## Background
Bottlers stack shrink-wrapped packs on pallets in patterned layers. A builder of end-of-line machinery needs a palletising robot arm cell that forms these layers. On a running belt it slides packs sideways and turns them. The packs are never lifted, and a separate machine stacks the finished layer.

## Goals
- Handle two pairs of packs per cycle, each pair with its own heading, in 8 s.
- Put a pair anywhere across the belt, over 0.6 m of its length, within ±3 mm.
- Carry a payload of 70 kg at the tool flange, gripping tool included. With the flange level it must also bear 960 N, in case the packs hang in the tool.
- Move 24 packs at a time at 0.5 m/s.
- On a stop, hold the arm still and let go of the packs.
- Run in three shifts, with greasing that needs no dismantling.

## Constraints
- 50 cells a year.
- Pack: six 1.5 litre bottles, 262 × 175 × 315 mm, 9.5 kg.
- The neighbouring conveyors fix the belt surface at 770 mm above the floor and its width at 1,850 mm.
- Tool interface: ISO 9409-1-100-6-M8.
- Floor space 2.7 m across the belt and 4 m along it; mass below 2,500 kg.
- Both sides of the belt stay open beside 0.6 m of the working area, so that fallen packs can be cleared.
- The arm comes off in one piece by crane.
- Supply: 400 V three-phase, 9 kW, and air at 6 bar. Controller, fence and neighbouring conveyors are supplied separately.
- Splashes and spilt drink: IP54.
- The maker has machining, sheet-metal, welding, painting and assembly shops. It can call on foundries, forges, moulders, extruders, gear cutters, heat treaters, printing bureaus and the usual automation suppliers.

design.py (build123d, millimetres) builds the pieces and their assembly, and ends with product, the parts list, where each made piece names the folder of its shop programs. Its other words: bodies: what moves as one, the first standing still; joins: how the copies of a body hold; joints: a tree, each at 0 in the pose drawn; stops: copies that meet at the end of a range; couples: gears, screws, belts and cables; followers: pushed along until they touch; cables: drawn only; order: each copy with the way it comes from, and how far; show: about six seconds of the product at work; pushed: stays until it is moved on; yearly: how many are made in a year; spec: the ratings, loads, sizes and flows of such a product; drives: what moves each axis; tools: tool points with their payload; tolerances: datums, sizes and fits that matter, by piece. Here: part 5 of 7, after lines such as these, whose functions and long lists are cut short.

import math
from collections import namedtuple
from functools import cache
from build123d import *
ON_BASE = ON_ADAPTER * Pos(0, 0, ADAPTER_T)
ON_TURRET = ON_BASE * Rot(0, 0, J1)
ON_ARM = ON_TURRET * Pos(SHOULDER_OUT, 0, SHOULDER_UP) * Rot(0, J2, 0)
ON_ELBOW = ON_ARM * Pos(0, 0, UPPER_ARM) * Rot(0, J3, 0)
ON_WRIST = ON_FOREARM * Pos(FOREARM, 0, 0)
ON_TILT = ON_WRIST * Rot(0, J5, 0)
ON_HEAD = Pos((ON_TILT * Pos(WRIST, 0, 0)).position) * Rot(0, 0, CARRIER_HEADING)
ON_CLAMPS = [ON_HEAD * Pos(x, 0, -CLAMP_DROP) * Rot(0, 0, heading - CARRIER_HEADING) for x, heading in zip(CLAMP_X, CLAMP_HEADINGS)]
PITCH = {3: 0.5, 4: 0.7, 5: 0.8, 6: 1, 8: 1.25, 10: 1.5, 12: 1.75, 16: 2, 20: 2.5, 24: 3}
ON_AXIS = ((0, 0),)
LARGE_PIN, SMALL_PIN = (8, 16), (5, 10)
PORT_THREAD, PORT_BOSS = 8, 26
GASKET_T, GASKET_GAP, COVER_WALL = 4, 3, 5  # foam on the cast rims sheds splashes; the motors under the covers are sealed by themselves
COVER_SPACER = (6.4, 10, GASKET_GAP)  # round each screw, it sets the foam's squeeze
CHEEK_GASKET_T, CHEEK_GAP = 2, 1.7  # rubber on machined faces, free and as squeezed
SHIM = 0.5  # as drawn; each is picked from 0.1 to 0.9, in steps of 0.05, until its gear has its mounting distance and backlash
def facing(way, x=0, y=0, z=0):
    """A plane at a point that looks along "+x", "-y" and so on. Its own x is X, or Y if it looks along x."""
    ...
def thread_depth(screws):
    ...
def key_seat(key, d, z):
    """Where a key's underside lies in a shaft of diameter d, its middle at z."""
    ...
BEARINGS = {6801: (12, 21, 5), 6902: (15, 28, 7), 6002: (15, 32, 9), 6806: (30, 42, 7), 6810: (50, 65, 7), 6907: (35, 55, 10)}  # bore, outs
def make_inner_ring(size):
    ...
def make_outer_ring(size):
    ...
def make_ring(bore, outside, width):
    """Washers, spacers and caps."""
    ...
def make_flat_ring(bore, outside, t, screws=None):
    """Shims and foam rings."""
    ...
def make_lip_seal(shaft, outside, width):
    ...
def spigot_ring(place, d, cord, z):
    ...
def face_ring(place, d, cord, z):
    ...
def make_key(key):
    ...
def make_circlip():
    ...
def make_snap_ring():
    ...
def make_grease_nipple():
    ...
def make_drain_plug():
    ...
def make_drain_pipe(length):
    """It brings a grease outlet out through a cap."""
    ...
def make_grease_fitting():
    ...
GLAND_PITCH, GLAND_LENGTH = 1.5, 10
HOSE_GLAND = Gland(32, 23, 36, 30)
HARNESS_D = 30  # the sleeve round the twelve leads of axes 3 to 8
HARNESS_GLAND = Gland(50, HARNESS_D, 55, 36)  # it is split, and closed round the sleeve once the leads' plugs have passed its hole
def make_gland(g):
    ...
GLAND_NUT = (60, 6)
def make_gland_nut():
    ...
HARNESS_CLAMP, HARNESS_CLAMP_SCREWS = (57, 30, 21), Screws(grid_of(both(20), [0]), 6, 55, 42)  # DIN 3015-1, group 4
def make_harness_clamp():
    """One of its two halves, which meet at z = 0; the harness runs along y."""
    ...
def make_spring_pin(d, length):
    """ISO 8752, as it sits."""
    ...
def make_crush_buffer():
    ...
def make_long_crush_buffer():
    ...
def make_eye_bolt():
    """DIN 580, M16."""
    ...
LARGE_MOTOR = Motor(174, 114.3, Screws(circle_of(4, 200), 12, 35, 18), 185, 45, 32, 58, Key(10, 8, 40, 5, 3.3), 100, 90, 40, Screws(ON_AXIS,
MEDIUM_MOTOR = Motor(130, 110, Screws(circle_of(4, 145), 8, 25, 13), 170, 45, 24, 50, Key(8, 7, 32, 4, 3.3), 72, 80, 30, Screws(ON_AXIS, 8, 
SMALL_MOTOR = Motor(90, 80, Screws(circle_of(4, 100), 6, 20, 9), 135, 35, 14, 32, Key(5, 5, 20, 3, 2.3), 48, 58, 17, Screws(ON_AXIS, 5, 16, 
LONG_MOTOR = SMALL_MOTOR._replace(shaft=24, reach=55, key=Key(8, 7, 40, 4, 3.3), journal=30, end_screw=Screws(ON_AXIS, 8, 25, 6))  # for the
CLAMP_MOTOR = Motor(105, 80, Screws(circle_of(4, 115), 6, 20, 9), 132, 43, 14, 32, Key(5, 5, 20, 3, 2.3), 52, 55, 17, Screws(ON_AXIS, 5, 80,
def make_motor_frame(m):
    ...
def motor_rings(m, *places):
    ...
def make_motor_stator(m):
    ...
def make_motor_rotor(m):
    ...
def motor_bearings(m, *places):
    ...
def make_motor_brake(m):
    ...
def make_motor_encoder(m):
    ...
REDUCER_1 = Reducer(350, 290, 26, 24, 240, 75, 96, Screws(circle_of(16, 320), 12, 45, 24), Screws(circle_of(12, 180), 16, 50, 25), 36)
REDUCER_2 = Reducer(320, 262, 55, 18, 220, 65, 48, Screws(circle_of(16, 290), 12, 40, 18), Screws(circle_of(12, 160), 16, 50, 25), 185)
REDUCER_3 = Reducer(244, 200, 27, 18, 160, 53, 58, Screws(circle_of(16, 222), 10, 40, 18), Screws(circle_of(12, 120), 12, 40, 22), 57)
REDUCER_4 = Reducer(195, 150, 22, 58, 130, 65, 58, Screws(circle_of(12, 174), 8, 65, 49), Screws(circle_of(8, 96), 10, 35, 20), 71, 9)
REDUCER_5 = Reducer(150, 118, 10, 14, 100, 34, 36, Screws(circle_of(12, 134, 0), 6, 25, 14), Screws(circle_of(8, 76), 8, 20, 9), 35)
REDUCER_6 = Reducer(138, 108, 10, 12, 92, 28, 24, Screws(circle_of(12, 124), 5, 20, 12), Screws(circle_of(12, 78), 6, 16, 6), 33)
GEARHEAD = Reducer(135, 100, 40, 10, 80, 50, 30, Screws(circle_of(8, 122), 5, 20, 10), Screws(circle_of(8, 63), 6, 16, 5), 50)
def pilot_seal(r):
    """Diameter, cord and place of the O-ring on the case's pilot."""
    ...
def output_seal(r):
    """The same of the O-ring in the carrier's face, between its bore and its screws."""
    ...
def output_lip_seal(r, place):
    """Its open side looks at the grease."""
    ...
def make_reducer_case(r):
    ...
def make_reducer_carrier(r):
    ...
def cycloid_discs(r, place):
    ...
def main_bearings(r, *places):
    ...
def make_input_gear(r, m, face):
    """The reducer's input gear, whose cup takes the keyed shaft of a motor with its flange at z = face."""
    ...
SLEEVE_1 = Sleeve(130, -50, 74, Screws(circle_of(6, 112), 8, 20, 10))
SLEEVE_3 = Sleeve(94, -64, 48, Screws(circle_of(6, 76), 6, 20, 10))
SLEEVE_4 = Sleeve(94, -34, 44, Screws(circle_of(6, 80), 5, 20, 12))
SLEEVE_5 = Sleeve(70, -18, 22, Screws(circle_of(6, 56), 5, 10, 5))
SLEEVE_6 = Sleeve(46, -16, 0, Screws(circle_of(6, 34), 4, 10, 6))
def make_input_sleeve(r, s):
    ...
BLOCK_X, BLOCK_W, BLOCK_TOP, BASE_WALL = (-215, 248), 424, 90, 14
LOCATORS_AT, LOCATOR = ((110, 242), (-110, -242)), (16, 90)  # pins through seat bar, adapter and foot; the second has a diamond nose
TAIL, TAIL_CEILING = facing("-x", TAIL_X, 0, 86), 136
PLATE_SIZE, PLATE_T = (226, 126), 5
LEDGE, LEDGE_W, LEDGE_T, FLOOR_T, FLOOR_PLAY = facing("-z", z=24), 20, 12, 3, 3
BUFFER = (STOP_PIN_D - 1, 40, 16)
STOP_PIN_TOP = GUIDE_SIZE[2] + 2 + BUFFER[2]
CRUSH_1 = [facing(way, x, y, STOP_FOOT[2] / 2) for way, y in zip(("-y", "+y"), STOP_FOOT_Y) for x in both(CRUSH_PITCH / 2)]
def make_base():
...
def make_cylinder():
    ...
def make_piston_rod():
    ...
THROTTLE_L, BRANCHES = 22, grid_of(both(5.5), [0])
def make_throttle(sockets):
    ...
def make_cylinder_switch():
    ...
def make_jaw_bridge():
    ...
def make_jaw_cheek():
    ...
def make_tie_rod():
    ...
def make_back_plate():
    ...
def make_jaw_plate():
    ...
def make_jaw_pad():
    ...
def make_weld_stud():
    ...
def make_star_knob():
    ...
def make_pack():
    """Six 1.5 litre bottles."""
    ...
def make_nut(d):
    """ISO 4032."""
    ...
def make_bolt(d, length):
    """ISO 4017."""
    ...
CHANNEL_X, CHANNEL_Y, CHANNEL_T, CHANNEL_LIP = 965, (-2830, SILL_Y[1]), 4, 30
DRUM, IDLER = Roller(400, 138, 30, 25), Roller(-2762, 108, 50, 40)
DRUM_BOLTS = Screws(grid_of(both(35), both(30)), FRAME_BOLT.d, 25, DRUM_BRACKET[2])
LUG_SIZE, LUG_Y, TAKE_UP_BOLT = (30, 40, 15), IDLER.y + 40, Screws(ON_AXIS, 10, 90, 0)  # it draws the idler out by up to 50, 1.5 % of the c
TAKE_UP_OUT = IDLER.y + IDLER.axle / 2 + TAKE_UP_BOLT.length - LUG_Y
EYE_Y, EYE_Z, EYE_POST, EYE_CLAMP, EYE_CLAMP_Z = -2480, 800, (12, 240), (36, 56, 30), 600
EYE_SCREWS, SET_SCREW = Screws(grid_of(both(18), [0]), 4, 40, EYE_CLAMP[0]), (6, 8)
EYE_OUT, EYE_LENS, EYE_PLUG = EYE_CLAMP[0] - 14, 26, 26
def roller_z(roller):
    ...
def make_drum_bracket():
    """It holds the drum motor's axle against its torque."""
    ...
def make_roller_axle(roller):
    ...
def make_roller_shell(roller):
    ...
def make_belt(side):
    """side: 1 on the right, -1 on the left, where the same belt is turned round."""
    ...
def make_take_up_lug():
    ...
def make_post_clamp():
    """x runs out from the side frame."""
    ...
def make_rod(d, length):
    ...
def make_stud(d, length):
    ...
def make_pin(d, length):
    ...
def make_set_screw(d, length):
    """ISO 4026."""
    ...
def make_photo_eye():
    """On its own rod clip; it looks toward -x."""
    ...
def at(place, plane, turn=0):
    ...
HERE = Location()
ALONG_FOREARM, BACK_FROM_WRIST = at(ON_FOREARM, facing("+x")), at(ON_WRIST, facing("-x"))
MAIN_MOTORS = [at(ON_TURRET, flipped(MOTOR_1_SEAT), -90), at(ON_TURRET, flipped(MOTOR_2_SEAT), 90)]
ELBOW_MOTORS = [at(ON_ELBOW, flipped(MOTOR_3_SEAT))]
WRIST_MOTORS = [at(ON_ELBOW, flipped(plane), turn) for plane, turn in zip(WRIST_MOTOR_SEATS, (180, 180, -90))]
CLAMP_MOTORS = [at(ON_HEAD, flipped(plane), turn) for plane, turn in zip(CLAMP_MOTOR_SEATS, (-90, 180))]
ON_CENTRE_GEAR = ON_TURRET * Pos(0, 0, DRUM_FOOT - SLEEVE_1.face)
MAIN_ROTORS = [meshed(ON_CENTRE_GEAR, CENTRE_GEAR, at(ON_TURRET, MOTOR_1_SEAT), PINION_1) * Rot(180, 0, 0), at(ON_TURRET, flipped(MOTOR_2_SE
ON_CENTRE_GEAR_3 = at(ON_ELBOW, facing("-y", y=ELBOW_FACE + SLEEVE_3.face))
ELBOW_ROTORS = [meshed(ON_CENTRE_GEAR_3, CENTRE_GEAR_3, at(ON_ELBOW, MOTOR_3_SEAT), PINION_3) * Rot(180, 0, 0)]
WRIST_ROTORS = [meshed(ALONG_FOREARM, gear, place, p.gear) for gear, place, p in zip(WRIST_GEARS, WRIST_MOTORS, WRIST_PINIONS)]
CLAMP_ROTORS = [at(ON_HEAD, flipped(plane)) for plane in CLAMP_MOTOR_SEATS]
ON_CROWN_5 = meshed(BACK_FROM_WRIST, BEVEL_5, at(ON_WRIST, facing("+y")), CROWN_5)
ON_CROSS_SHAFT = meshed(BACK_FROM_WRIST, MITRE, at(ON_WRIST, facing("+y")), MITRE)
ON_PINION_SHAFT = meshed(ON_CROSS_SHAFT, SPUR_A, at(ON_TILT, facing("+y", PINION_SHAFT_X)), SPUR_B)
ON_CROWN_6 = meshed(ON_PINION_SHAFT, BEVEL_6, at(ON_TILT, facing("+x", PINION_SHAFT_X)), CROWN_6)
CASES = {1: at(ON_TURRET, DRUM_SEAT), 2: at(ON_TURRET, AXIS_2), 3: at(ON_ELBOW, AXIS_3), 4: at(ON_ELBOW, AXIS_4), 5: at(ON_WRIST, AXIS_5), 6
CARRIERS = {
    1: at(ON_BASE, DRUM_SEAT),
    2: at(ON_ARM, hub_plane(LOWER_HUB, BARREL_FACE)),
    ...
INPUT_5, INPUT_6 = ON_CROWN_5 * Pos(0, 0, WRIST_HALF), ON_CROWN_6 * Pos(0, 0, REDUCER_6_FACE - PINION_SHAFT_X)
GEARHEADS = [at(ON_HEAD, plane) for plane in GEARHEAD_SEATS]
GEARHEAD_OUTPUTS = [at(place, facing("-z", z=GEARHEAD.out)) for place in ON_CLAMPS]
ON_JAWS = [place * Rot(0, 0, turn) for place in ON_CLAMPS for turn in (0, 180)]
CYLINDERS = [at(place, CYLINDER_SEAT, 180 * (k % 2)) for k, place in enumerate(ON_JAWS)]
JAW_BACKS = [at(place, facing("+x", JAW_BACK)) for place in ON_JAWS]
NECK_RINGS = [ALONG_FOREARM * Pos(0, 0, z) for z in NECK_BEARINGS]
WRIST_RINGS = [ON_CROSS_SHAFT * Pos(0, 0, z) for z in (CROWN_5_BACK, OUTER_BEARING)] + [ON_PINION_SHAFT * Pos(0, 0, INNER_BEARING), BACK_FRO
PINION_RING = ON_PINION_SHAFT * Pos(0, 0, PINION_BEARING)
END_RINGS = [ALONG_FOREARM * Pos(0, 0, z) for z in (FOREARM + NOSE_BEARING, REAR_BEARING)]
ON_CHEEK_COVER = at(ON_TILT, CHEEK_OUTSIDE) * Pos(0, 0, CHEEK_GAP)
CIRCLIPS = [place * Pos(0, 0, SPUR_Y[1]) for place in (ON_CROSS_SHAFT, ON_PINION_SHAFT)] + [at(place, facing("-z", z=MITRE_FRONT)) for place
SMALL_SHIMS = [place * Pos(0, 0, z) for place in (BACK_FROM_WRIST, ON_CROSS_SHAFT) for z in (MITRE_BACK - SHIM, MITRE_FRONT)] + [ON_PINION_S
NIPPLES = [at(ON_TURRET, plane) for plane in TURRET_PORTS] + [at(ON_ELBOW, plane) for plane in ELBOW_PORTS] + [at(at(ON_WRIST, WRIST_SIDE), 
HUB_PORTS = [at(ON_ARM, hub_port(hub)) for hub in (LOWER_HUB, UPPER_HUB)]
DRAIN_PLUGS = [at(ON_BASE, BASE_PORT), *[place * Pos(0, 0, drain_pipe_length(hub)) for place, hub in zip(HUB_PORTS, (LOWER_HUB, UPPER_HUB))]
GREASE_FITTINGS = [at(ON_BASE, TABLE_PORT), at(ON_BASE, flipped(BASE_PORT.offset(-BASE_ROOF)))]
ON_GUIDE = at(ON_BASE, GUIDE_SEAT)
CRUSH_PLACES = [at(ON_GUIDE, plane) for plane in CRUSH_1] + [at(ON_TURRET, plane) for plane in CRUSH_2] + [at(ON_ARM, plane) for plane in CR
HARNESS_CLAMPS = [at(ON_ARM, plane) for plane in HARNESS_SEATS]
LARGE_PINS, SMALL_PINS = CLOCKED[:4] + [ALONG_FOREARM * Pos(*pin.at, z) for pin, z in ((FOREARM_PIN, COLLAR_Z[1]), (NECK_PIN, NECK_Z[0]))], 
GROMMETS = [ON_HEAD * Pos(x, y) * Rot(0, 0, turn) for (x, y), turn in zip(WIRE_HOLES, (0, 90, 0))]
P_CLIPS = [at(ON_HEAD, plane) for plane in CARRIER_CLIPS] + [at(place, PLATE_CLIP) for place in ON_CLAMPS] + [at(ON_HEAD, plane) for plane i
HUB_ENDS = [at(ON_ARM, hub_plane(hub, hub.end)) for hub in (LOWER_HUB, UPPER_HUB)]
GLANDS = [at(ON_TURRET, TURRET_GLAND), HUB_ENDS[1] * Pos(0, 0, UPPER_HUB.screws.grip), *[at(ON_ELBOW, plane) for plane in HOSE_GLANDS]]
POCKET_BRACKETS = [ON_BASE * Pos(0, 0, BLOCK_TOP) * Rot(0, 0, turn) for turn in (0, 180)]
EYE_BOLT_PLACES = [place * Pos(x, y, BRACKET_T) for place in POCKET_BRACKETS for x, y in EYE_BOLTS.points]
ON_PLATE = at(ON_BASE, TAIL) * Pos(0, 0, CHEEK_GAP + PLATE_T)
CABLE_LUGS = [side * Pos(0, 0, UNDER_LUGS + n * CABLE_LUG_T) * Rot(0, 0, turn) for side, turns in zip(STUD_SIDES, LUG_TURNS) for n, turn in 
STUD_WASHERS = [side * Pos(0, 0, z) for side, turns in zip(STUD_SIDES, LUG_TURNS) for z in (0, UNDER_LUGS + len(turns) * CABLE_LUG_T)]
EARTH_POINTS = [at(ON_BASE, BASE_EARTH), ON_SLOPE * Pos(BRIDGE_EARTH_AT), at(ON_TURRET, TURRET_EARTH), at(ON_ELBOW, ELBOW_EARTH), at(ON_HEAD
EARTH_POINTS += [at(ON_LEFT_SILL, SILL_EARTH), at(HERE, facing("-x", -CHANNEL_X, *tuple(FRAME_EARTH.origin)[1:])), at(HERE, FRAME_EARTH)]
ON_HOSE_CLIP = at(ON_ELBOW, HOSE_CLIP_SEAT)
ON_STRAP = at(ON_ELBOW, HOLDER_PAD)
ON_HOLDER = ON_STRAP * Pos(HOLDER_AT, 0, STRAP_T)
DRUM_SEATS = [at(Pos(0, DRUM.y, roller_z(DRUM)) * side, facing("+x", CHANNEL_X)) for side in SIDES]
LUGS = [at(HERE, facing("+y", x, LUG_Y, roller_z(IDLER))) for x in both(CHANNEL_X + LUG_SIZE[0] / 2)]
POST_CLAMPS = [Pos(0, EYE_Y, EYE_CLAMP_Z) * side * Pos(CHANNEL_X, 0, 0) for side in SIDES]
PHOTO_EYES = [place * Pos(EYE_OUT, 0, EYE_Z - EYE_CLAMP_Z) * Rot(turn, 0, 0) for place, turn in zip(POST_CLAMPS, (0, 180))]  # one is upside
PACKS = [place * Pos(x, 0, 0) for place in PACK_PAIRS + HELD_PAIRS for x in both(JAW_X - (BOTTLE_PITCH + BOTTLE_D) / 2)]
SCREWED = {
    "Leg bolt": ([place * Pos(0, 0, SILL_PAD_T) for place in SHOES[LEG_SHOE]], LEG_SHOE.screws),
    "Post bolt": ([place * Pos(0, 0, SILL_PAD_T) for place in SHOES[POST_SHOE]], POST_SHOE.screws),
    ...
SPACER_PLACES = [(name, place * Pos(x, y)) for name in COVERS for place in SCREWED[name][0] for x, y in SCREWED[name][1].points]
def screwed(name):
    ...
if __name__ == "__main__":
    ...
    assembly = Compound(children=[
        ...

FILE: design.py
        Pos(0, DRUM.y, roller_z(DRUM)) * make_roller_axle(DRUM),  # Drum motor stator-1
        Pos(0, DRUM.y, roller_z(DRUM)) * make_roller_shell(DRUM),  # Drum motor shell-1
        *[place * make_drum_bracket() for place in DRUM_SEATS],  # Drum bracket
        *[place * Pos(x, y, DRUM_BOLTS.grip) * make_bolt(DRUM_BOLTS.d, DRUM_BOLTS.length) for place in DRUM_SEATS for x, y in DRUM_BOLTS.points],  # Drum bolt
        *[at(place, facing("-z", x, y, -CHANNEL_T)) * make_nut(DRUM_BOLTS.d) for place in DRUM_SEATS for x, y in DRUM_BOLTS.points],  # Drum nut
        Pos(0, IDLER.y, roller_z(IDLER)) * make_roller_axle(IDLER),  # Idler axle-1
        Pos(0, IDLER.y, roller_z(IDLER)) * make_roller_shell(IDLER),  # Idler shell-1
        HERE * make_belt(-1),  # Left belt-1
        HERE * make_belt(1),  # Right belt-1
        *[place * make_take_up_lug() for place in LUGS],  # Take-up lug
        *[place * Pos(0, 0, TAKE_UP_OUT) * make_bolt(TAKE_UP_BOLT.d, TAKE_UP_BOLT.length) for place in LUGS],  # Take-up bolt
        *[place * Pos(0, 0, LUG_SIZE[2]) * make_nut(TAKE_UP_BOLT.d) for place in LUGS],  # Take-up nut
        *[place * make_post_clamp() for place in POST_CLAMPS],  # Post clamp
        *[place * Pos(EYE_OUT, 0, -20) * make_rod(*EYE_POST) for place in POST_CLAMPS],  # Sensor post
        *[at(place, facing("+x", EYE_OUT + EYE_POST[0] / 2)) * Pos(0, 0, SET_SCREW[1]) * make_set_screw(*SET_SCREW) for place in POST_CLAMPS],  # Set screw
        *[place * make_photo_eye() for place in PHOTO_EYES],  # Photo-eye
        *[place * make_pack() for place in PACKS],  # Pack
        # base and axis 1
        ON_BASE * make_base(),  # Base-1
        ON_BASE * make_cable_tube(),  # Cable tube-1
        ON_GUIDE * make_stop_guide(),  # Stop guide-1
        ON_GUIDE * make_stop_pin(),  # Stop pin-1
        ON_GUIDE * Pos(0, 0, STOP_PIN_TOP - BUFFER[2]) * make_ring(*BUFFER),  # Buffer-1
        at(ON_BASE, LEDGE) * make_floor_gasket(),  # Floor gasket-1
        at(ON_BASE, LEDGE.offset(GASKET_GAP)) * make_base_floor(),  # Base floor-1
        *[place * make_grease_fitting() for place in GREASE_FITTINGS],  # Grease fitting
        *[place * make_pocket_bracket() for place in POCKET_BRACKETS],  # Pocket bracket
        *[ON_BASE * Pos(POCKET_X[0], y, BLOCK_TOP + BRACKET_T + POCKET[1] / 2) * make_fork_pocket() for y in (POCKET_Y, -POCKET_Y)],  # Fork pocket
        *[place * make_eye_bolt() for place in EYE_BOLT_PLACES],  # Eye bolt
        at(ON_BASE, TAIL) * make_plate_gasket(),  # Plate gasket-1
        ON_PLATE * Pos(0, 0, -PLATE_T) * make_connector_plate(),  # Connector plate-1
        ON_PLATE * Pos(POWER_SOCKET.at) * make_socket(POWER_SOCKET),  # Power socket-1
        ON_PLATE * Pos(SIGNAL_SOCKET.at) * make_socket(SIGNAL_SOCKET),  # Signal socket-1
        ON_PLATE * Pos(*STUD_AT, (EARTH_STUD[1] - PLATE_T) / 2) * make_stud(*EARTH_STUD),  # Earth stud-1
        *[place * make_ring(*STUD_WASHER) for place in STUD_WASHERS],  # Stud washer
        *[place * Pos(0, 0, STUD_WASHER[2]) * make_nut(EARTH_STUD[0]) for place in STUD_WASHERS],  # Earth nut
        *[place * make_cable_lug() for place in CABLE_LUGS],  # Cable lug
        ON_PLATE * Pos(BATTERY_AT) * make_battery_box(),  # Battery box-1
        ON_PLATE * Pos(AIR_AT) * make_air_inlet(),  # Air inlet-1
        *[place * make_ring(*EARTH_WASHER) for place in EARTH_POINTS],  # Earth washer
        CASES[1] * make_reducer_case(REDUCER_1),  # Reducer 1 case-1
        spigot_ring(CASES[1], *pilot_seal(REDUCER_1)),  # Reducer 1 O-ring-1
        *main_bearings(REDUCER_1, CASES[1]),  # Reducer 1 main bearing
        output_lip_seal(REDUCER_1, CASES[1]),  # Reducer 1 lip seal-1
        CARRIERS[1] * make_reducer_carrier(REDUCER_1),  # Reducer 1 carrier-1
        face_ring(CARRIERS[1], *output_seal(REDUCER_1)),  # Reducer 1 face O-ring-1
        *cycloid_discs(REDUCER_1, CARRIERS[1]),  # Reducer 1 disc
        CASES[1] * make_input_sleeve(REDUCER_1, SLEEVE_1),  # Reducer 1 input-1
        ON_CENTRE_GEAR * make_centre_gear(CENTRE_GEAR, SLEEVE_1),  # Centre gear-1
        # turret and axis 2
        ON_TURRET * make_turret(),  # Turret-1
        at(ON_TURRET, facing("-z", z=CHAMBER_TOP + TUBE_SEAL[2])) * make_lip_seal(*TUBE_SEAL),  # Tube seal-1

        at(ON_TURRET, LUG_SIDE) * make_stop_dog(),  # Stop dog-1
        ON_TURRET * make_shoulder_gasket(),  # Shoulder gasket-1
        ON_TURRET * make_shoulder_cover(),  # Shoulder cover-1
        ON_TURRET * make_hood_seal(),  # Hood seal-1
        *[place * make_motor_frame(LARGE_MOTOR) for place in MAIN_MOTORS],  # Main motor frame
        *motor_rings(LARGE_MOTOR, *MAIN_MOTORS),  # Main motor O-ring
        *[place * make_motor_stator(LARGE_MOTOR) for place in MAIN_MOTORS],  # Main motor stator
        *[place * make_motor_rotor(LARGE_MOTOR) for place in MAIN_ROTORS],  # Main motor rotor
        *motor_bearings(LARGE_MOTOR, *MAIN_MOTORS),  # Main motor bearing
        *[place * make_motor_brake(LARGE_MOTOR) for place in MAIN_MOTORS],  # Main motor brake
        *[place * make_motor_encoder(LARGE_MOTOR) for place in MAIN_MOTORS],  # Main motor encoder
        MAIN_ROTORS[0] * make_pinion(MOTOR_1_PINION),  # Pinion 1-1
        MAIN_ROTORS[0] * Pos(0, 0, washer_seat(MOTOR_1_PINION)) * make_ring(*MOTOR_1_PINION.washer),  # Main pinion washer-1
        CASES[2] * make_reducer_case(REDUCER_2),  # Reducer 2 case-1
        spigot_ring(CASES[2], *pilot_seal(REDUCER_2)),  # Reducer 2 O-ring-1
        *main_bearings(REDUCER_2, CASES[2]),  # Reducer 2 main bearing
        output_lip_seal(REDUCER_2, CASES[2]),  # Reducer 2 lip seal-1
        CARRIERS[2] * make_reducer_carrier(REDUCER_2),  # Reducer 2 carrier-1
        face_ring(CARRIERS[2], *output_seal(REDUCER_2)),  # Reducer 2 face O-ring-1
        *cycloid_discs(REDUCER_2, CARRIERS[2]),  # Reducer 2 disc
        CASES[2] * make_input_gear(REDUCER_2, LARGE_MOTOR, MOTOR_2_FACE - BARREL_FACE),  # Reducer 2 input-1
        # upper arm and axis 3
        ON_ARM * make_upper_arm(),  # Upper arm-1
        HUB_ENDS[0] * make_hub_cap(LOWER_HUB),  # Lower hub cap-1
        HUB_ENDS[1] * make_hub_cap(UPPER_HUB),  # Upper hub cap-1
        at(ON_ARM, hub_plane(UPPER_HUB)) * make_elbow_tube(),  # Elbow tube-1
        HUB_PORTS[0] * make_drain_pipe(drain_pipe_length(LOWER_HUB)),  # Lower drain pipe-1
        HUB_PORTS[1] * make_drain_pipe(drain_pipe_length(UPPER_HUB)),  # Upper drain pipe-1
        *[place * Pos(0, 0, HARNESS_CLAMP[2]) * Rot(0, turn, 0) * make_harness_clamp() for place in HARNESS_CLAMPS for turn in (180, 0)],  # Harness clamp
        HUB_ENDS[1] * Pos(0, 0, -GLAND_NUT[1]) * make_gland_nut(),  # Gland nut-1
        CASES[3] * make_reducer_case(REDUCER_3),  # Reducer 3 case-1
        spigot_ring(CASES[3], *pilot_seal(REDUCER_3)),  # Reducer 3 O-ring-1
        *main_bearings(REDUCER_3, CASES[3]),  # Reducer 3 main bearing
        output_lip_seal(REDUCER_3, CASES[3]),  # Reducer 3 lip seal-1
        CARRIERS[3] * make_reducer_carrier(REDUCER_3),  # Reducer 3 carrier-1
        face_ring(CARRIERS[3], *output_seal(REDUCER_3)),  # Reducer 3 face O-ring-1
        *cycloid_discs(REDUCER_3, CARRIERS[3]),  # Reducer 3 disc
        CASES[3] * make_input_sleeve(REDUCER_3, SLEEVE_3),  # Reducer 3 input-1
        ON_CENTRE_GEAR_3 * make_centre_gear(CENTRE_GEAR_3, SLEEVE_3),  # Centre gear 3-1
        ELBOW_ROTORS[0] * make_pinion(MOTOR_3_PINION),  # Pinion 3-1
        ELBOW_ROTORS[0] * Pos(0, 0, washer_seat(MOTOR_3_PINION)) * make_ring(*MOTOR_3_PINION.washer),  # Pinion 3 washer-1
        at(ON_ELBOW, facing("+y", y=CHAMBER_3_FLOOR - TUBE_3_SEAL[2])) * make_lip_seal(*TUBE_3_SEAL),  # Elbow tube seal-1
        # elbow
        ON_ELBOW * make_elbow_housing(),  # Elbow housing-1
        ON_ELBOW * make_wrist_motor_cover(),  # Wrist motor cover-1
        ON_ELBOW * make_wrist_motor_gasket(),  # Wrist motor gasket-1
        ON_ELBOW * make_side_cover(),  # Side cover-1
        ON_ELBOW * make_side_gasket(),  # Side gasket-1
        at(ON_ELBOW, CABLE_WINDOW.offset(GASKET_GAP - GASKET_T)) * make_flat_ring(*WINDOW_SEAL),  # Window seal-1
        *[place * make_ring(*COVER_SPACER) for _, place in SPACER_PLACES],  # Cover spacer
        ON_HOSE_CLIP * make_hose_clip(),  # Hose clip-1
        ON_STRAP * make_holder_strap(),  # Holder strap-1
        ON_HOLDER * make_conduit_holder(),  # Conduit holder-1
        at(ON_HOLDER, facing("+x", z=HOLDER_UP)) * make_ring(*CONDUIT_RING),  # Conduit ring-1
        at(ON_HOLDER, facing("+x", -CONDUIT_SEAL_L, 0, HOLDER_UP)) * make_conduit_seal(),  # Conduit seal-1
        *[ON_HOLDER * Pos(point) * make_ring(*INSERT) for point in HOLDER_SCREWS.points],  # Threaded insert
        *[place * make_motor_frame(MEDIUM_MOTOR) for place in ELBOW_MOTORS],  # Elbow motor frame
        *motor_rings(MEDIUM_MOTOR, *ELBOW_MOTORS),  # Elbow motor O-ring
        *[place * make_motor_stator(MEDIUM_MOTOR) for place in ELBOW_MOTORS],  # Elbow motor stator
        *[place * make_motor_rotor(MEDIUM_MOTOR) for place in ELBOW_ROTORS],  # Elbow motor rotor
        *motor_bearings(MEDIUM_MOTOR, *ELBOW_MOTORS),  # Elbow motor bearing
        *[place * make_motor_brake(MEDIUM_MOTOR) for place in ELBOW_MOTORS],  # Elbow motor brake
        *[place * make_motor_encoder(MEDIUM_MOTOR) for place in ELBOW_MOTORS],  # Elbow motor encoder
        *[place * make_motor_frame(LONG_MOTOR) for place in WRIST_MOTORS[:2]],  # Wrist motor frame
        *motor_rings(LONG_MOTOR, *WRIST_MOTORS[:2]),  # Wrist motor O-ring
        *[place * make_motor_stator(LONG_MOTOR) for place in WRIST_MOTORS[:2]],  # Wrist motor stator
        *[place * make_motor_rotor(LONG_MOTOR) for place in WRIST_ROTORS[:2]],  # Wrist motor rotor
        *motor_bearings(LONG_MOTOR, *WRIST_MOTORS[:2]),  # Wrist motor bearing
        *[place * make_motor_brake(LONG_MOTOR) for place in WRIST_MOTORS[:2]],  # Wrist motor brake
        *[place * make_motor_encoder(LONG_MOTOR) for place in WRIST_MOTORS[:2]],  # Wrist motor encoder
        WRIST_MOTORS[2] * make_motor_frame(SMALL_MOTOR),  # Axis 6 motor frame-1
        *motor_rings(SMALL_MOTOR, WRIST_MOTORS[2]),  # Axis 6 motor O-ring
        WRIST_MOTORS[2] * make_motor_stator(SMALL_MOTOR),  # Axis 6 motor stator-1
        WRIST_ROTORS[2] * make_motor_rotor(SMALL_MOTOR),  # Axis 6 motor rotor-1
        *motor_bearings(SMALL_MOTOR, WRIST_MOTORS[2]),  # Axis 6 motor bearing
        WRIST_MOTORS[2] * make_motor_brake(SMALL_MOTOR),  # Axis 6 motor brake-1
        WRIST_MOTORS[2] * make_motor_encoder(SMALL_MOTOR),  # Axis 6 motor encoder-1
        WRIST_ROTORS[0] * make_pinion(WRIST_PINIONS[0]),  # Pinion 4-1
        WRIST_ROTORS[1] * make_pinion(WRIST_PINIONS[1]),  # Pinion 5-1
        WRIST_ROTORS[2] * make_pinion(WRIST_PINIONS[2]),  # Pinion 6-1
        *[place * Pos(0, 0, washer_seat(p)) * make_ring(*p.washer) for place, p in zip(WRIST_ROTORS[:2], WRIST_PINIONS)],  # Wrist pinion washer
        WRIST_ROTORS[2] * Pos(0, 0, washer_seat(WRIST_PINIONS[2])) * make_ring(*WRIST_PINIONS[2].washer),  # Pinion 6 washer-1
        *[place * make_long_crush_buffer() for place in CRUSH_PLACES[: len(CRUSH_1)]],  # Long crush buffer
        *[place * make_crush_buffer() for place in CRUSH_PLACES[len(CRUSH_1) :]],  # Crush buffer
        *[place * make_gland(HARNESS_GLAND) for place in GLANDS[:2]],  # Harness gland
        *[place * make_gland(HOSE_GLAND) for place in GLANDS[2:]],  # Cable gland
        *[place * make_spring_pin(*LARGE_PIN) for place in LARGE_PINS],  # Large spring pin
        *[place * make_spring_pin(*SMALL_PIN) for place in SMALL_PINS],  # Small spring pin
        *[place * make_grease_nipple() for place in NIPPLES],  # Grease nipple
        *[place * make_drain_plug() for place in DRAIN_PLUGS],  # Drain plug
        # forearm and axis 4
        CASES[4] * make_reducer_case(REDUCER_4),  # Reducer 4 case-1
        spigot_ring(CASES[4], *pilot_seal(REDUCER_4)),  # Reducer 4 O-ring-1
        *main_bearings(REDUCER_4, CASES[4]),  # Reducer 4 main bearing
        output_lip_seal(REDUCER_4, CASES[4]),  # Reducer 4 lip seal-1
        CARRIERS[4] * make_reducer_carrier(REDUCER_4),  # Reducer 4 carrier-1
        face_ring(CARRIERS[4], *output_seal(REDUCER_4)),  # Reducer 4 face O-ring-1
        CARRIERS[4] * make_input_sleeve(REDUCER_4, SLEEVE_4),  # Reducer 4 input-1
        ALONG_FOREARM * make_gear_4(),  # Gear 4-1
        ALONG_FOREARM * make_gear_5(),  # Gear 5-1
        ALONG_FOREARM * make_gear_6(),  # Gear 6-1
        ALONG_FOREARM * Pos(0, 0, GEAR_5_BEARING) * make_inner_ring(6810),  # Bearing 6810 inner-1
        ALONG_FOREARM * Pos(0, 0, GEAR_5_BEARING) * make_outer_ring(6810),  # Bearing 6810 outer-1
        ALONG_FOREARM * Pos(0, 0, GEAR_6_BEARING) * make_inner_ring(6806),  # Bearing 6806 inner-1
        ALONG_FOREARM * Pos(0, 0, GEAR_6_BEARING) * make_outer_ring(6806),  # Bearing 6806 outer-1
        ALONG_FOREARM * make_collar(),  # Collar-1
        at(ALONG_FOREARM, facing("-z", z=SEAL_BACK)) * make_lip_seal(*SHAFT_SEAL),  # Shaft seal-1
        ALONG_FOREARM * make_forearm(),  # Forearm-1
        ALONG_FOREARM * make_wrist_neck(),  # Wrist neck-1
        ALONG_FOREARM * make_drive_tube(),  # Drive tube-1
        ALONG_FOREARM * make_drive_shaft(),  # Drive shaft-1
        *[at(ALONG_FOREARM, plane) * make_key(KEY_5) for plane in key_seats(DRIVE_TUBE, KEY_5, DRIVE_TUBE_KEYS)],  # Tube key
        *[at(ALONG_FOREARM, plane) * make_key(KEY_6) for plane in key_seats(DRIVE_SHAFT, KEY_6, DRIVE_SHAFT_KEYS)],  # Shaft key
        *[place * make_inner_ring(6907) for place in NECK_RINGS],  # Bearing 6907 inner
        *[place * make_outer_ring(6907) for place in NECK_RINGS],  # Bearing 6907 outer
        NECK_RINGS[0] * Pos(0, 0, BEARINGS[6907][2]) * make_neck_spacer(),  # Neck spacer-1
        # wrist, axes 5 and 6
        ON_WRIST * make_wrist_housing(),  # Wrist housing-1
        at(ON_WRIST, WRIST_SIDE) * make_wrist_cap(),  # Wrist cap-1
        spigot_ring(at(ON_WRIST, WRIST_SIDE), *WRIST_CAP_SEAL),  # Wrist cap O-ring-1
        *[place * make_inner_ring(6801) for place in END_RINGS],  # Bearing 6801 inner
        *[place * make_outer_ring(6801) for place in END_RINGS],  # Bearing 6801 outer
        at(ON_WRIST, WRIST_NOSE) * Pos(0, 0, -NOSE_CAP[2] - 2) * make_ring(*NOSE_CAP),  # Nose cap-1
        BACK_FROM_WRIST * make_bevel_pinion_5(),  # Bevel pinion 5-1
        ON_CROWN_5 * make_crown_gear(CROWN_5, BEVEL_5, 16, CROWN_5_BACK, SLEEVE_5, CROWN_5_BORE),  # Crown gear 5-1
        ON_CROWN_5 * Pos(0, 0, CROWN_5_BACK - SHIM) * make_crown_shim(SLEEVE_5, CROWN_5_BORE),  # Crown 5 shim-1
        BACK_FROM_WRIST * Pos(0, 0, BEVEL_5_BACK - SHIM) * make_flat_ring(*PINION_SHIM),  # Pinion shim-1
        *[place * make_flat_ring(*SMALL_SHIM) for place in SMALL_SHIMS],  # Small shim
        *[place * make_mitre_gear() for place in (BACK_FROM_WRIST, ON_CROSS_SHAFT)],  # Mitre gear
        BACK_FROM_WRIST * Pos(0, 0, MITRE_BACK) * make_mitre_spacer(),  # Mitre spacer-1
        CASES[5] * make_reducer_case(REDUCER_5),  # Reducer 5 case-1
        spigot_ring(CASES[5], *pilot_seal(REDUCER_5)),  # Reducer 5 O-ring-1
        *main_bearings(REDUCER_5, CASES[5]),  # Reducer 5 main bearing
        output_lip_seal(REDUCER_5, CASES[5]),  # Reducer 5 lip seal-1
        CARRIERS[5] * make_reducer_carrier(REDUCER_5),  # Reducer 5 carrier-1
        face_ring(CARRIERS[5], *output_seal(REDUCER_5)),  # Reducer 5 face O-ring-1
        INPUT_5 * make_input_sleeve(REDUCER_5, SLEEVE_5),  # Reducer 5 input-1
        ON_TILT * make_tilt_body(),  # Tilt body-1
        at(ON_TILT, CHEEK_OUTSIDE) * make_cheek_gasket(),  # Cheek gasket-1
        ON_CHEEK_COVER * make_cheek_cover(),  # Cheek cover-1
        ON_CROSS_SHAFT * make_cross_shaft(),  # Cross shaft-1
        ON_CROSS_SHAFT * make_wrist_spur(SPUR_A),  # Large wrist spur-1
        ON_PINION_SHAFT * make_wrist_spur(SPUR_B),  # Small wrist spur-1
        ON_PINION_SHAFT * make_bevel_pinion_6(),  # Bevel pinion 6-1
        WRIST_RINGS[2] * Pos(0, 0, BEARINGS[6902][2]) * make_pinion_spacer(),  # Pinion spacer-1
        *[at(place, key_seat(SHORT_KEY, SMALL_SHAFT, z)) * make_key(SHORT_KEY) for place, z in zip((ON_CROSS_SHAFT, ON_CROSS_SHAFT, ON_PINION_SHAFT), (*CROSS_SHAFT_KEYS, SPUR_KEY))],  # Short key
        *[place * make_inner_ring(6902) for place in WRIST_RINGS],  # Bearing 6902 inner
        *[place * make_outer_ring(6902) for place in WRIST_RINGS],  # Bearing 6902 outer
        PINION_RING * make_inner_ring(6002),  # Bearing 6002 inner-1
        PINION_RING * make_outer_ring(6002),  # Bearing 6002 outer-1
        *[place * make_circlip() for place in CIRCLIPS],  # Circlip
        at(ON_TILT, SNAP_RING_AT) * make_snap_ring(),  # Snap ring-1
        ON_CROWN_6 * make_crown_gear(CROWN_6, BEVEL_6, 10, CROWN_6_BACK, SLEEVE_6, CROWN_6_BORE),  # Crown gear 6-1
        ON_CROWN_6 * Pos(0, 0, CROWN_6_BACK - SHIM) * make_crown_shim(SLEEVE_6, CROWN_6_BORE),  # Crown 6 shim-1
        CASES[6] * make_reducer_case(REDUCER_6),  # Reducer 6 case-1
        spigot_ring(CASES[6], *pilot_seal(REDUCER_6)),  # Reducer 6 O-ring-1
        *main_bearings(REDUCER_6, CASES[6]),  # Reducer 6 main bearing
        output_lip_seal(REDUCER_6, CASES[6]),  # Reducer 6 lip seal-1
        CARRIERS[6] * make_reducer_carrier(REDUCER_6),  # Reducer 6 carrier-1
        face_ring(CARRIERS[6], *output_seal(REDUCER_6)),  # Reducer 6 face O-ring-1
        INPUT_6 * make_input_sleeve(REDUCER_6, SLEEVE_6),  # Reducer 6 input-1
        ON_HEAD * make_tool_flange(),  # Tool flange-1
        # head, axes 7 and 8
        ON_HEAD * Pos(FLANGE_PCD / 2, 0, -DOWEL[1] / 2) * make_pin(*DOWEL),  # Dowel-1
        *[place * make_grommet(MOTOR_LEADS) for place in GROMMETS[:2]],  # Grommet
        GROMMETS[2] * make_grommet(VALVE_LEADS),  # Valve grommet-1
        *[place * make_p_clip() for place in P_CLIPS],  # P-clip
        ON_HEAD * make_carrier(),  # Head carrier-1
        at(ON_HEAD, UNDERSIDE) * make_lid_gasket(),  # Lid gasket-1
        at(ON_HEAD, UNDERSIDE) * Pos(0, 0, CHEEK_GAP) * make_carrier_lid(),  # Carrier lid-1
        at(ON_HEAD, BOARD_SEAT) * Pos(0, 0, BOARD_SPACER[2]) * make_head_board(),  # Head board-1
        *[at(ON_HEAD, BOARD_SEAT) * Pos(x, y) * make_ring(*BOARD_SPACER) for x, y in BOARD_SCREWS.points],  # Board spacer
        ON_HEAD * Pos(CONDUIT_X, 0, 0) * make_conduit_socket(),  # Conduit socket-1
        *[at(ON_HEAD, plane) * make_valve() for plane in VALVE_SEATS],  # Solenoid valve
        *[place * make_motor_frame(CLAMP_MOTOR) for place in CLAMP_MOTORS],  # Clamp motor frame
        *motor_rings(CLAMP_MOTOR, *CLAMP_MOTORS),  # Clamp motor O-ring
        *[place * make_motor_stator(CLAMP_MOTOR) for place in CLAMP_MOTORS],  # Clamp motor stator
        *[place * make_motor_rotor(CLAMP_MOTOR) for place in CLAMP_ROTORS],  # Clamp motor rotor
        *motor_bearings(CLAMP_MOTOR, *CLAMP_MOTORS),  # Clamp motor bearing
        *[place * make_motor_brake(CLAMP_MOTOR) for place in CLAMP_MOTORS],  # Clamp motor brake
        *[place * make_motor_encoder(CLAMP_MOTOR) for place in CLAMP_MOTORS],  # Clamp motor encoder
        *[place * make_reducer_case(GEARHEAD) for place in GEARHEADS],  # Gearhead case
        *[spigot_ring(place, *pilot_seal(GEARHEAD)) for place in GEARHEADS],  # Gearhead O-ring
        *main_bearings(GEARHEAD, *GEARHEADS),  # Gearhead main bearing
        *[output_lip_seal(GEARHEAD, place) for place in GEARHEADS],  # Gearhead lip seal
        *[place * make_reducer_carrier(GEARHEAD) for place in GEARHEAD_OUTPUTS],  # Gearhead carrier
        *[face_ring(place, *output_seal(GEARHEAD)) for place in GEARHEAD_OUTPUTS],  # Gearhead face O-ring
        *[place * make_input_gear(GEARHEAD, CLAMP_MOTOR, CARRIER_Z[0] - CARRIER_Z[1]) for place in GEARHEADS],  # Gearhead input
        # clamps and jaws
        *[place * make_clamp_plate() for place in ON_CLAMPS],  # Clamp plate
        *[at(place, plane) * make_rail() for place in ON_CLAMPS for plane in RAIL_SEATS],  # Rail
        *[at(place, plane) * Pos(CARRIAGE_X, 0, 0) * make_carriage() for place in ON_JAWS for plane in RAIL_SEATS],  # Carriage
        *[place * make_centre_block() for place in ON_CLAMPS],  # Centre block
        *[at(place, SLOT_FLOOR.offset(-JAW_AXLE[1] / 2)) * make_pin(*JAW_AXLE) for place in ON_CLAMPS],  # Pinion axle
        *[at(place, SLOT_FLOOR.offset(0.2)) * make_jaw_pinion() for place in ON_CLAMPS],  # Centring pinion
        *[place * make_jaw_rack() for place in ON_JAWS],  # Centring rack
        *[at(place, RACK_SEAT) * Pos(point) * make_ring(*RACK_SPACER) for place in ON_JAWS for point in RACK_SCREWS.points],  # Rack spacer
        *[place * make_cylinder() for place in CYLINDERS],  # Cylinder body
        *[place * Pos(0, 0, SQUEEZE) * make_piston_rod() for place in CYLINDERS],  # Piston rod
        *[at(place, port) * make_throttle(BRANCHES) for place in CYLINDERS[::2] for port in AIR_PORTS],  # Branch throttle
        *[at(place, port) * make_throttle(ON_AXIS) for place in CYLINDERS[1::2] for port in AIR_PORTS],  # Throttle
        *[place * Pos(0, 0, z) * make_cylinder_switch() for place in CYLINDERS[::2] for z in SWITCH_AT],  # Cylinder switch
        *[place * make_jaw_bridge() for place in ON_JAWS],  # Jaw bridge
        *[at(place, facing("-y", y=y)) * make_jaw_cheek() for place in ON_JAWS for y in (-BRIDGE_SIZE[1] / 2, BRIDGE_SIZE[1] / 2 + CHEEK_T)],  # Jaw cheek
        *[at(place, facing("+y", TIE_AT[0], 0, TIE_AT[1])) * make_tie_rod() for place in ON_JAWS],  # Tie rod
        *[place * make_back_plate() for place in JAW_BACKS],  # Back plate
        *[place * make_jaw_plate() for place in ON_JAWS],  # Jaw plate
        *[at(place, facing("+x", JAW_X)) * make_jaw_pad() for place in ON_JAWS],  # Jaw pad
        *[place * Pos(point) * make_weld_stud() for place in JAW_BACKS for point in KNOBS_AT],  # Weld stud
        *[place * Pos(*point, BACK_PLATE_T) * make_star_knob() for place in JAW_BACKS for point in KNOBS_AT],  # Star knob
        # socket screws
        *screwed("Leg bolt"),  # Leg bolt
        *screwed("Post bolt"),  # Post bolt
        *screwed("Adapter screw"),  # Adapter screw
        *screwed("Dump valve screw"),  # Dump valve screw
        *screwed("Stop guide screw"),  # Stop guide screw
        *screwed("Sill screw"),  # Sill screw
        *screwed("Terminal box screw"),  # Terminal box screw
        *screwed("Post clamp screw"),  # Post clamp screw
        *screwed("Foot bolt"),  # Foot bolt
        *screwed("Pocket screw"),  # Pocket screw
        *screwed("Connector plate screw"),  # Connector plate screw
        *screwed("Power socket screw"),  # Power socket screw
        *screwed("Signal socket screw"),  # Signal socket screw
        *screwed("Floor screw"),  # Floor screw
        *screwed("Battery box screw"),  # Battery box screw

        *screwed("Earth screw"),  # Earth screw
        *screwed("Case 1 screw"),  # Case 1 screw
        *screwed("Case 2 screw"),  # Case 2 screw
        *screwed("Case 3 screw"),  # Case 3 screw
        *screwed("Case 4 screw"),  # Case 4 screw
        *screwed("Case 5 screw"),  # Case 5 screw
        *screwed("Case 6 screw"),  # Case 6 screw
        *screwed("Carrier 1 screw"),  # Carrier 1 screw
        *screwed("Carrier 2 screw"),  # Carrier 2 screw
        *screwed("Carrier 3 screw"),  # Carrier 3 screw
        *screwed("Carrier 4 screw"),  # Carrier 4 screw
        *screwed("Carrier 5 screw"),  # Carrier 5 screw
        *screwed("Carrier 6 screw"),  # Carrier 6 screw
        *screwed("Centre gear screw"),  # Centre gear screw
        *screwed("Main motor screw"),  # Main motor screw
        *screwed("Main pinion screw"),  # Main pinion screw
        *screwed("Draw bolt 2"),  # Draw bolt 2
        *screwed("Centre gear 3 screw"),  # Centre gear 3 screw
        *screwed("Pinion 3 screw"),  # Pinion 3 screw
        *screwed("Gearhead draw bolt"),  # Gearhead draw bolt
        *screwed("Shoulder cover screw"),  # Shoulder cover screw
        *screwed("Stop dog screw"),  # Stop dog screw
        *screwed("Crush buffer screw"),  # Crush buffer screw
        *screwed("Harness clamp screw"),  # Harness clamp screw
        *screwed("Lower cap screw"),  # Lower cap screw
        *screwed("Upper cap screw"),  # Upper cap screw
        *screwed("Elbow motor screw"),  # Elbow motor screw
        *screwed("Wrist motor screw"),  # Wrist motor screw
        *screwed("Wrist pinion screw"),  # Wrist pinion screw
        *screwed("Pinion 6 screw"),  # Pinion 6 screw
        *screwed("Gear 4 screw"),  # Gear 4 screw
        *screwed("Wrist motor cover screw"),  # Wrist motor cover screw
        *screwed("Side cover screw"),  # Side cover screw
        *screwed("Hose clip screw"),  # Hose clip screw
        *screwed("Strap screw"),  # Strap screw
        *screwed("Holder screw"),  # Holder screw
        *screwed("Forearm screw"),  # Forearm screw
        *screwed("Neck screw"),  # Neck screw
        *screwed("Wrist housing screw"),  # Wrist housing screw
        *screwed("Wrist cap screw"),  # Wrist cap screw
        *screwed("Crown 5 screw"),  # Crown 5 screw
        *screwed("Crown 6 screw"),  # Crown 6 screw
        *screwed("Cheek cover screw"),  # Cheek cover screw
        *screwed("Tool screw"),  # Tool screw
        *screwed("Lid screw"),  # Lid screw
        *screwed("Board screw"),  # Board screw
        *screwed("Conduit socket screw"),  # Conduit socket screw
        *screwed("Valve screw"),  # Valve screw
        *screwed("Clip screw"),  # Clip screw
        *screwed("Gearhead screw"),  # Gearhead screw
        *screwed("Clamp motor screw"),  # Clamp motor screw
        *screwed("Clamp plate screw"),  # Clamp plate screw
        *screwed("Rail screw"),  # Rail screw
        *screwed("Centre block screw"),  # Centre block screw
        *screwed("Cylinder screw"),  # Cylinder screw
        *screwed("Bridge screw"),  # Bridge screw
        *screwed("Rack screw"),  # Rack screw
        *screwed("Rod screw"),  # Rod screw
        *screwed("Cheek screw"),  # Cheek screw
        *screwed("Tie rod screw"),  # Tie rod screw
    ])


# ---------------------------------------------------------------- the product: pieces
YELLOW, BLUE, BLACK, RED = "#e2c534 paint", "#2f7fc6 paint", "#232426 paint", "#b3202c plastic"
IRON, LIGHT, ALU, MILD, STRONG, GEAR_STEEL, SHAFT_STEEL, STAINLESS, GALVANISED = (
    "ductile iron", "aluminium A356", "aluminium 6061-T6", "mild steel S235", "structural steel S355", "case-hardening steel 16MnCr5", "alloy steel 42CrMo4", "stainless steel 304", "galvanised steel DX51D",
)
MADE = [
    (MILD, BLUE, "Left sill, Right sill, Cross member, End cap, Stub, Foot plate, Leg pad, Post pad, Leg shoe, Post shoe, Raking leg, Post, Rafter, Beam top, Corner plate, Beam bottom, Beam front, Beam rear, Beam rib, Duct"),
    (STRONG, BLUE, "Seat bar"),
    (STRONG, BLACK, "Adapter plate, Stop guide"),
    (MILD, BLACK, "Pocket bracket, Fork pocket, Connector plate, Base floor"),
    (MILD, YELLOW, "Lower hub cap, Upper hub cap, Cheek cover"),
    (MILD, "zinc steel", "Tie bracket, Drum bracket, Holder strap, Cable tube, Elbow tube"),
    (STRONG, "zinc steel", "Stop dog"),
    (MILD, "#a9adb0 paint", "Left side frame, Right side frame, Take-up lug"),
    (GALVANISED, "zinc steel", "Bed tray"),
    (IRON, BLACK, "Base, Wrist housing"),
    (IRON, YELLOW, "Turret, Upper arm, Elbow housing, Forearm, Wrist neck, Tilt body"),
    (LIGHT, YELLOW, "Shoulder cover, Wrist motor cover, Side cover"),
    ("foam", "black rubber", "Shoulder gasket, Wrist motor gasket, Side gasket, Floor gasket"),
    ("rubber NBR", "black rubber", "Cheek gasket, Lid gasket, Plate gasket, Jaw pad"),
    (GEAR_STEEL, "steel", "Centre gear, Centre gear 3, Pinion 1, Pinion 3, Pinion 4, Pinion 5, Pinion 6, Gear 4, Gear 5, Gear 6, Large wrist spur, Small wrist spur"),
    (SHAFT_STEEL, "steel", "Drive tube, Drive shaft, Cross shaft"),
    (SHAFT_STEEL, "blackened steel", "Tool flange, Stop pin"),
    ("steel C45", YELLOW, "Collar"),
    ("aluminium 6063-T6", YELLOW, "Crush buffer, Long crush buffer"),
    ("steel C45", "steel", "Neck spacer, Mitre spacer, Pinion spacer"),
    (ALU, BLACK, "Wrist cap"),
    (ALU, "#3c3f43 paint", "Head carrier"),
    (ALU, "aluminium", "Clamp plate, Centre block, Jaw bridge, Post clamp"),
    ("aluminium 5052-H32", "aluminium", "Name plate, Carrier lid"),
    ("PA12", "black plastic", "Conduit holder"),
    (STAINLESS, "stainless steel", "Jaw cheek, Tie rod, Back plate, Jaw plate, Sensor post, Crown 5 shim, Crown 6 shim"),
    ("FR4", "green plastic", "Head board"),
]


def bought(name, grams, material="steel", finish="steel", threads=()):
    return {"bought": name, "grams": round(grams, 1), "material": material, "finish": finish} | ({"threads": list(threads)} if threads else {})


def thread(male, d, plane, z0, z1, x=0, y=0, pitch=None):
    ends = [[round(v, 3) for v in plane.from_local_coords((x, y, z))] for z in (z0, z1)]
    return {"male": male, "d": d, "pitch": pitch or PITCH[d], "from": ends[0], "to": ends[1]}


def tapped_holes(plane, screws, depth=None):
    return [thread(False, screws.d, plane, 0, -(depth or thread_depth(screws)), x, y) for x, y in screws.points]


def motor_pieces(label, m, grams):
    name = f"AC servo motor 400 V {m.kilowatts} kW, {m.torque} N m, up to {m.rpm} rpm, shaft {m.shaft} x {m.reach}, with 90 V brake and absolute encoder"
    return {
        f"{label} O-ring": bought(name, m.pilot / 80, "rubber NBR", "black rubber"),
        f"{label} frame": bought(name, 0.2 * grams, "aluminium", BLACK),
        f"{label} stator": bought(name, 0.4 * grams, "copper and electrical steel", "copper"),
        f"{label} rotor": bought(name, 0.24 * grams, threads=tapped_holes(facing("+z", z=m.reach), m.end_screw)),
        f"{label} bearing": bought(name, 0.015 * grams, "bearing steel"),
        f"{label} brake": bought(name, 0.11 * grams),
        f"{label} encoder": bought(name, 0.02 * grams, "PBT", RED),
    }


def reducer_pieces(label, r, kind, grams, sleeve=None, discs=False):
    name = f"{kind} reducer {r.ratio}:1, {r.d} across, with main bearings and output seal, grease lubricated"
    flange = sleeve and tapped_holes(facing("-z", z=sleeve.face), sleeve.screws, min(thread_depth(sleeve.screws), -r.rear - 0.5 - sleeve.face))
    return {
        f"{label} case": bought(name, 0.45 * grams, finish=BLACK),
        f"{label} O-ring": bought(name, r.pilot / 40, "rubber NBR", "black rubber"),
        f"{label} face O-ring": bought(name, r.pilot / 100, "rubber NBR", "black rubber"),
        f"{label} lip seal": bought(name, r.out_d / 7, "rubber NBR", "black rubber"),
        f"{label} main bearing": bought(name, 0.025 * grams, "bearing steel"),
        f"{label} carrier": bought(name, (0.26 if discs else 0.46) * grams, threads=tapped_holes(facing("+z", z=r.out), r.out_screws)),
        f"{label} input": bought(name, 0.04 * grams, threads=flange or ()),
    } | ({f"{label} disc": bought(name, 0.1 * grams)} if discs else {})


BEVELS_5, BEVELS_6 = "ground bevel gear pair, module 3, 18 and 36 teeth", "ground bevel gear pair, module 1.5, 16 and 48 teeth, pinion on its shaft"
DRUM_MOTOR, IDLER_ROLLER = "drum motor 138 x 1860, rubber lagged with two V-grooves, 400 V 0.75 kW, 0.6 m/s, with encoder and thermal protector", "conveyor idler roller 108 x 12 x 1860 with two V-grooves, axle 50, on ball bearings 6010"
AIR_CYLINDER, PROFILE_RAIL = "double-acting air cylinder ISO 21287, bore 32, stroke 50, 10 bar", "profile rail and carriage 20, standard, 520 long, 17.8 kN"
# the earth screws have serrated washers; liquid lock would crack the battery box's ABS
LOCKS = {"Earth screw": "", "Battery box screw": " with nylon patch"}
PIECES = {
    **{name: {"folder": name.lower().replace(" ", "_").replace("-", "_"), "material": material, "finish": finish} for material, finish, names in MADE for name in names.split(", ")},
    **{name: {"bought": f"ISO4762 M{screws.d}x{screws.length} 12.9" + LOCKS.get(name, " with thread lock")} for name, (_, screws) in SCREWED.items()},
    **motor_pieces("Main motor", LARGE_MOTOR, 23000),
    **motor_pieces("Elbow motor", MEDIUM_MOTOR, 12000),
    **motor_pieces("Wrist motor", LONG_MOTOR, 4600),
    **motor_pieces("Axis 6 motor", SMALL_MOTOR, 4600),
    **motor_pieces("Clamp motor", CLAMP_MOTOR, 3400),
    **reducer_pieces("Reducer 1", REDUCER_1, "hollow cycloidal", 48000, SLEEVE_1, True),
    **reducer_pieces("Reducer 2", REDUCER_2, "cycloidal", 45000, discs=True),
    **reducer_pieces("Reducer 3", REDUCER_3, "hollow cycloidal", 19000, SLEEVE_3, True),
    **reducer_pieces("Reducer 4", REDUCER_4, "hollow cycloidal", 12000, SLEEVE_4),
    **reducer_pieces("Reducer 5", REDUCER_5, "hollow cycloidal", 4200, SLEEVE_5),
    **reducer_pieces("Reducer 6", REDUCER_6, "cycloidal", 3000, SLEEVE_6),
    **reducer_pieces("Gearhead", GEARHEAD, "flange-output planetary", 3300),
    **{f"Bearing {size} {ring}": bought("ball bearing {} 2RS, {} x {} x {}".format(size, *BEARINGS[size]), grams / 2, "bearing steel") for size, grams in ((6801, 6), (6902, 17), (6002, 30), (6806, 25), (6810, 52), (6907, 75)) for ring in ("inner", "outer")},
    "Bevel pinion 5": bought(BEVELS_5, 420, GEAR_STEEL),
    "Crown gear 5": bought(BEVELS_5, 520, GEAR_STEEL),
    "Bevel pinion 6": bought(BEVELS_6, 150, GEAR_STEEL),
    "Crown gear 6": bought(BEVELS_6, 190, GEAR_STEEL),
    "Mitre gear": bought("ground mitre gear, module 2, 20 teeth, bore 15 with keyway", 90, GEAR_STEEL),
    **{name: bought(f"parallel key DIN 6885 A {k.width} x {k.height} x {k.length}", k.width * k.height * k.length / 135) for name, k in (("Tube key", KEY_5), ("Shaft key", KEY_6), ("Short key", SHORT_KEY))},
    "Circlip": bought("external circlip DIN 471 15 x 1", 0.7, "spring steel", "blackened steel") | {"flexible": True},
    "Snap ring": bought("internal snap ring 32 x 1.2, without lugs", 1.7, "spring steel", "blackened steel") | {"flexible": True},
    "Tube seal": bought("rotary shaft seal {} x {} x {}, NBR".format(*TUBE_SEAL), 35, "rubber NBR", "black rubber"),
    "Elbow tube seal": bought("rotary shaft seal {} x {} x {}, NBR".format(*TUBE_3_SEAL), 16, "rubber NBR", "black rubber"),
    "Shaft seal": bought("rotary shaft seal {} x {} x {}, NBR".format(*SHAFT_SEAL), 18, "rubber NBR", "black rubber"),
    "Wrist cap O-ring": bought("O-ring 114 x 2, NBR", 1.4, "rubber NBR", "black rubber"),
    "Nose cap": bought("sealing cap 21 x 4, NBR", 3, "rubber NBR", "black rubber"),
    "Main pinion washer": bought("thick washer 13 x 44 x 8", 87),
    **dict.fromkeys(("Wrist pinion washer", "Pinion 3 washer"), bought("thick washer 8.4 x 30 x 5", 25)),
    **{name: bought(f"precision shim ring {size[0]:.0f} x {size[1]}, picked from a set 0.1 to 0.9 thick", grams, "spring steel") for name, size, grams in (("Pinion shim", PINION_SHIM, 1.4), ("Small shim", SMALL_SHIM, 0.4))},
    "Centring pinion": bought("spur gear, module 1, 36 teeth, 10 wide, with hub and self-lubricating bush 8", 75, STAINLESS, "stainless steel"),
    "Centring rack": bought("gear rack, module 1, 10 x 15 x 250, with two M5 holes", 270, STAINLESS, "stainless steel", tapped_holes(RACK_SEAT, RACK_SCREWS, RACK_W)),
    "Pinion axle": {"bought": "ISO2338 {}x{}".format(*JAW_AXLE)},
    "Rack spacer": bought("spacer sleeve {} x {} x {}".format(*RACK_SPACER), 8, STAINLESS, "stainless steel"),
    "Pinion 6 washer": bought("thick washer 5.3 x 20 x 4", 9),
    **{name: bought("spring pin ISO 8752 {} x {}".format(*pin), pin[0] ** 2 * pin[1] / 255, "spring steel", "blackened steel") for name, pin in (("Large spring pin", LARGE_PIN), ("Small spring pin", SMALL_PIN))},
    "Round locating pin": bought("locating pin {} x {}, hardened, with collar and round, tapered nose".format(*LOCATOR), 144),
    "Flatted locating pin": bought("diamond locating pin {} x {}, hardened, with collar and tapered nose".format(*LOCATOR), 128),
    "Threaded insert": bought("knurled heat-set insert M6 x 12.7", 2.5, "brass", "brass", [thread(False, INSERT[0], Plane.XY, 0, INSERT[2])]),
    "Earth washer": bought("serrated lock washer DIN 6798 A 5.3", 0.3, "spring steel", "zinc steel"),
    "Earth stud": {"bought": "ROD M{}x{}".format(*EARTH_STUD)},
    "Earth nut": {"bought": f"ISO4032 M{EARTH_STUD[0]}"},
    "Stud washer": bought("serrated lock washer DIN 6798 A 6.4", 0.4, "spring steel", "zinc steel"),
    "Cable lug": bought("ring cable lug DIN 46234, M6, 6 mm2, tinned", 2, "copper", "zinc steel"),
    "Dowel": {"bought": "ISO2338 {}x{}".format(*DOWEL)},
    "Buffer": bought("rubber sleeve {} x {} x {}, 80 Shore A".format(*BUFFER), 10, "rubber NBR", "black rubber"),
    **{
        name: bought(f"{kind} M{g.thread} x {GLAND_PITCH}, IP68{lock}", grams, material, finish, [thread(True, g.thread, Plane.XY, 0, -GLAND_LENGTH, pitch=GLAND_PITCH)])
        for name, kind, lock, g, grams, material, finish in (
            ("Cable gland", "cable gland", "", HOSE_GLAND, 40, "PA6", "black plastic"),
            ("Harness gland", "split cable gland", ", nickel-plated, with thread lock", HARNESS_GLAND, 380, "brass", "chrome"),
        )
    },
    "Gland nut": bought(f"lock nut M{HARNESS_GLAND.thread} x {GLAND_PITCH}, nickel-plated, with cutting teeth", 55, "brass", "chrome", [thread(False, HARNESS_GLAND.thread, Plane.XY, 0, GLAND_NUT[1], pitch=GLAND_PITCH)]),
    "Harness clamp": bought(f"half of a hose clamp DIN 3015-1, group 4, for {HARNESS_D}", 60, "aluminium", "aluminium"),
    "Window seal": bought("self-adhesive closed-cell foam ring {} x {} x {}".format(*WINDOW_SEAL), 1, "foam", "black rubber"),
    **{
        f"{name} drain pipe": bought(f"grease port extension M8, {length} long", 0.7 * length, finish="zinc steel", threads=[thread(True, PORT_THREAD, Plane.XY, 0, -8), thread(False, PORT_THREAD, Plane.XY, length, length - 10)])
        for name, length in (("Lower", drain_pipe_length(LOWER_HUB)), ("Upper", drain_pipe_length(UPPER_HUB)))
    },
    "Grease fitting": bought("push-in grease fitting M8 for a 6 mm tube, with sealing edge", 16, "brass", "chrome", [thread(True, PORT_THREAD, Plane.XY, 0, -8)]),
    "Hood seal": bought(f"self-adhesive closed-cell foam strip {COVER_WALL} x {GASKET_T}", 3, "foam", "black rubber"),
    "Conduit seal": bought("split sealing insert 52 with holes for two hoses, EPDM", 30, "rubber EPDM", "black rubber"),
    "Hose clip": bought("double hose clip for 20 and 16, M5 hole", 22, finish="zinc steel"),
    "P-clip": bought(f"P-clip for a {BUNDLE_D} bundle, M4 hole", 2, "PA6", "black plastic"),
    "Dump valve": bought("pneumatic safety exhaust valve 3/2, normally closed, G1/4, 24 V DC 3 W, 10 bar, with pressure switch and fittings", 450, "aluminium", "grey paint"),
    "Grease nipple": bought("grease nipple M8, straight", 6, finish="zinc steel", threads=[thread(True, PORT_THREAD, Plane.XY, 0, -6)]),
    "Drain plug": bought("hexagon screw plug M8 with sealing edge", 8, finish="zinc steel", threads=[thread(True, PORT_THREAD, Plane.XY, 0, -8)]),
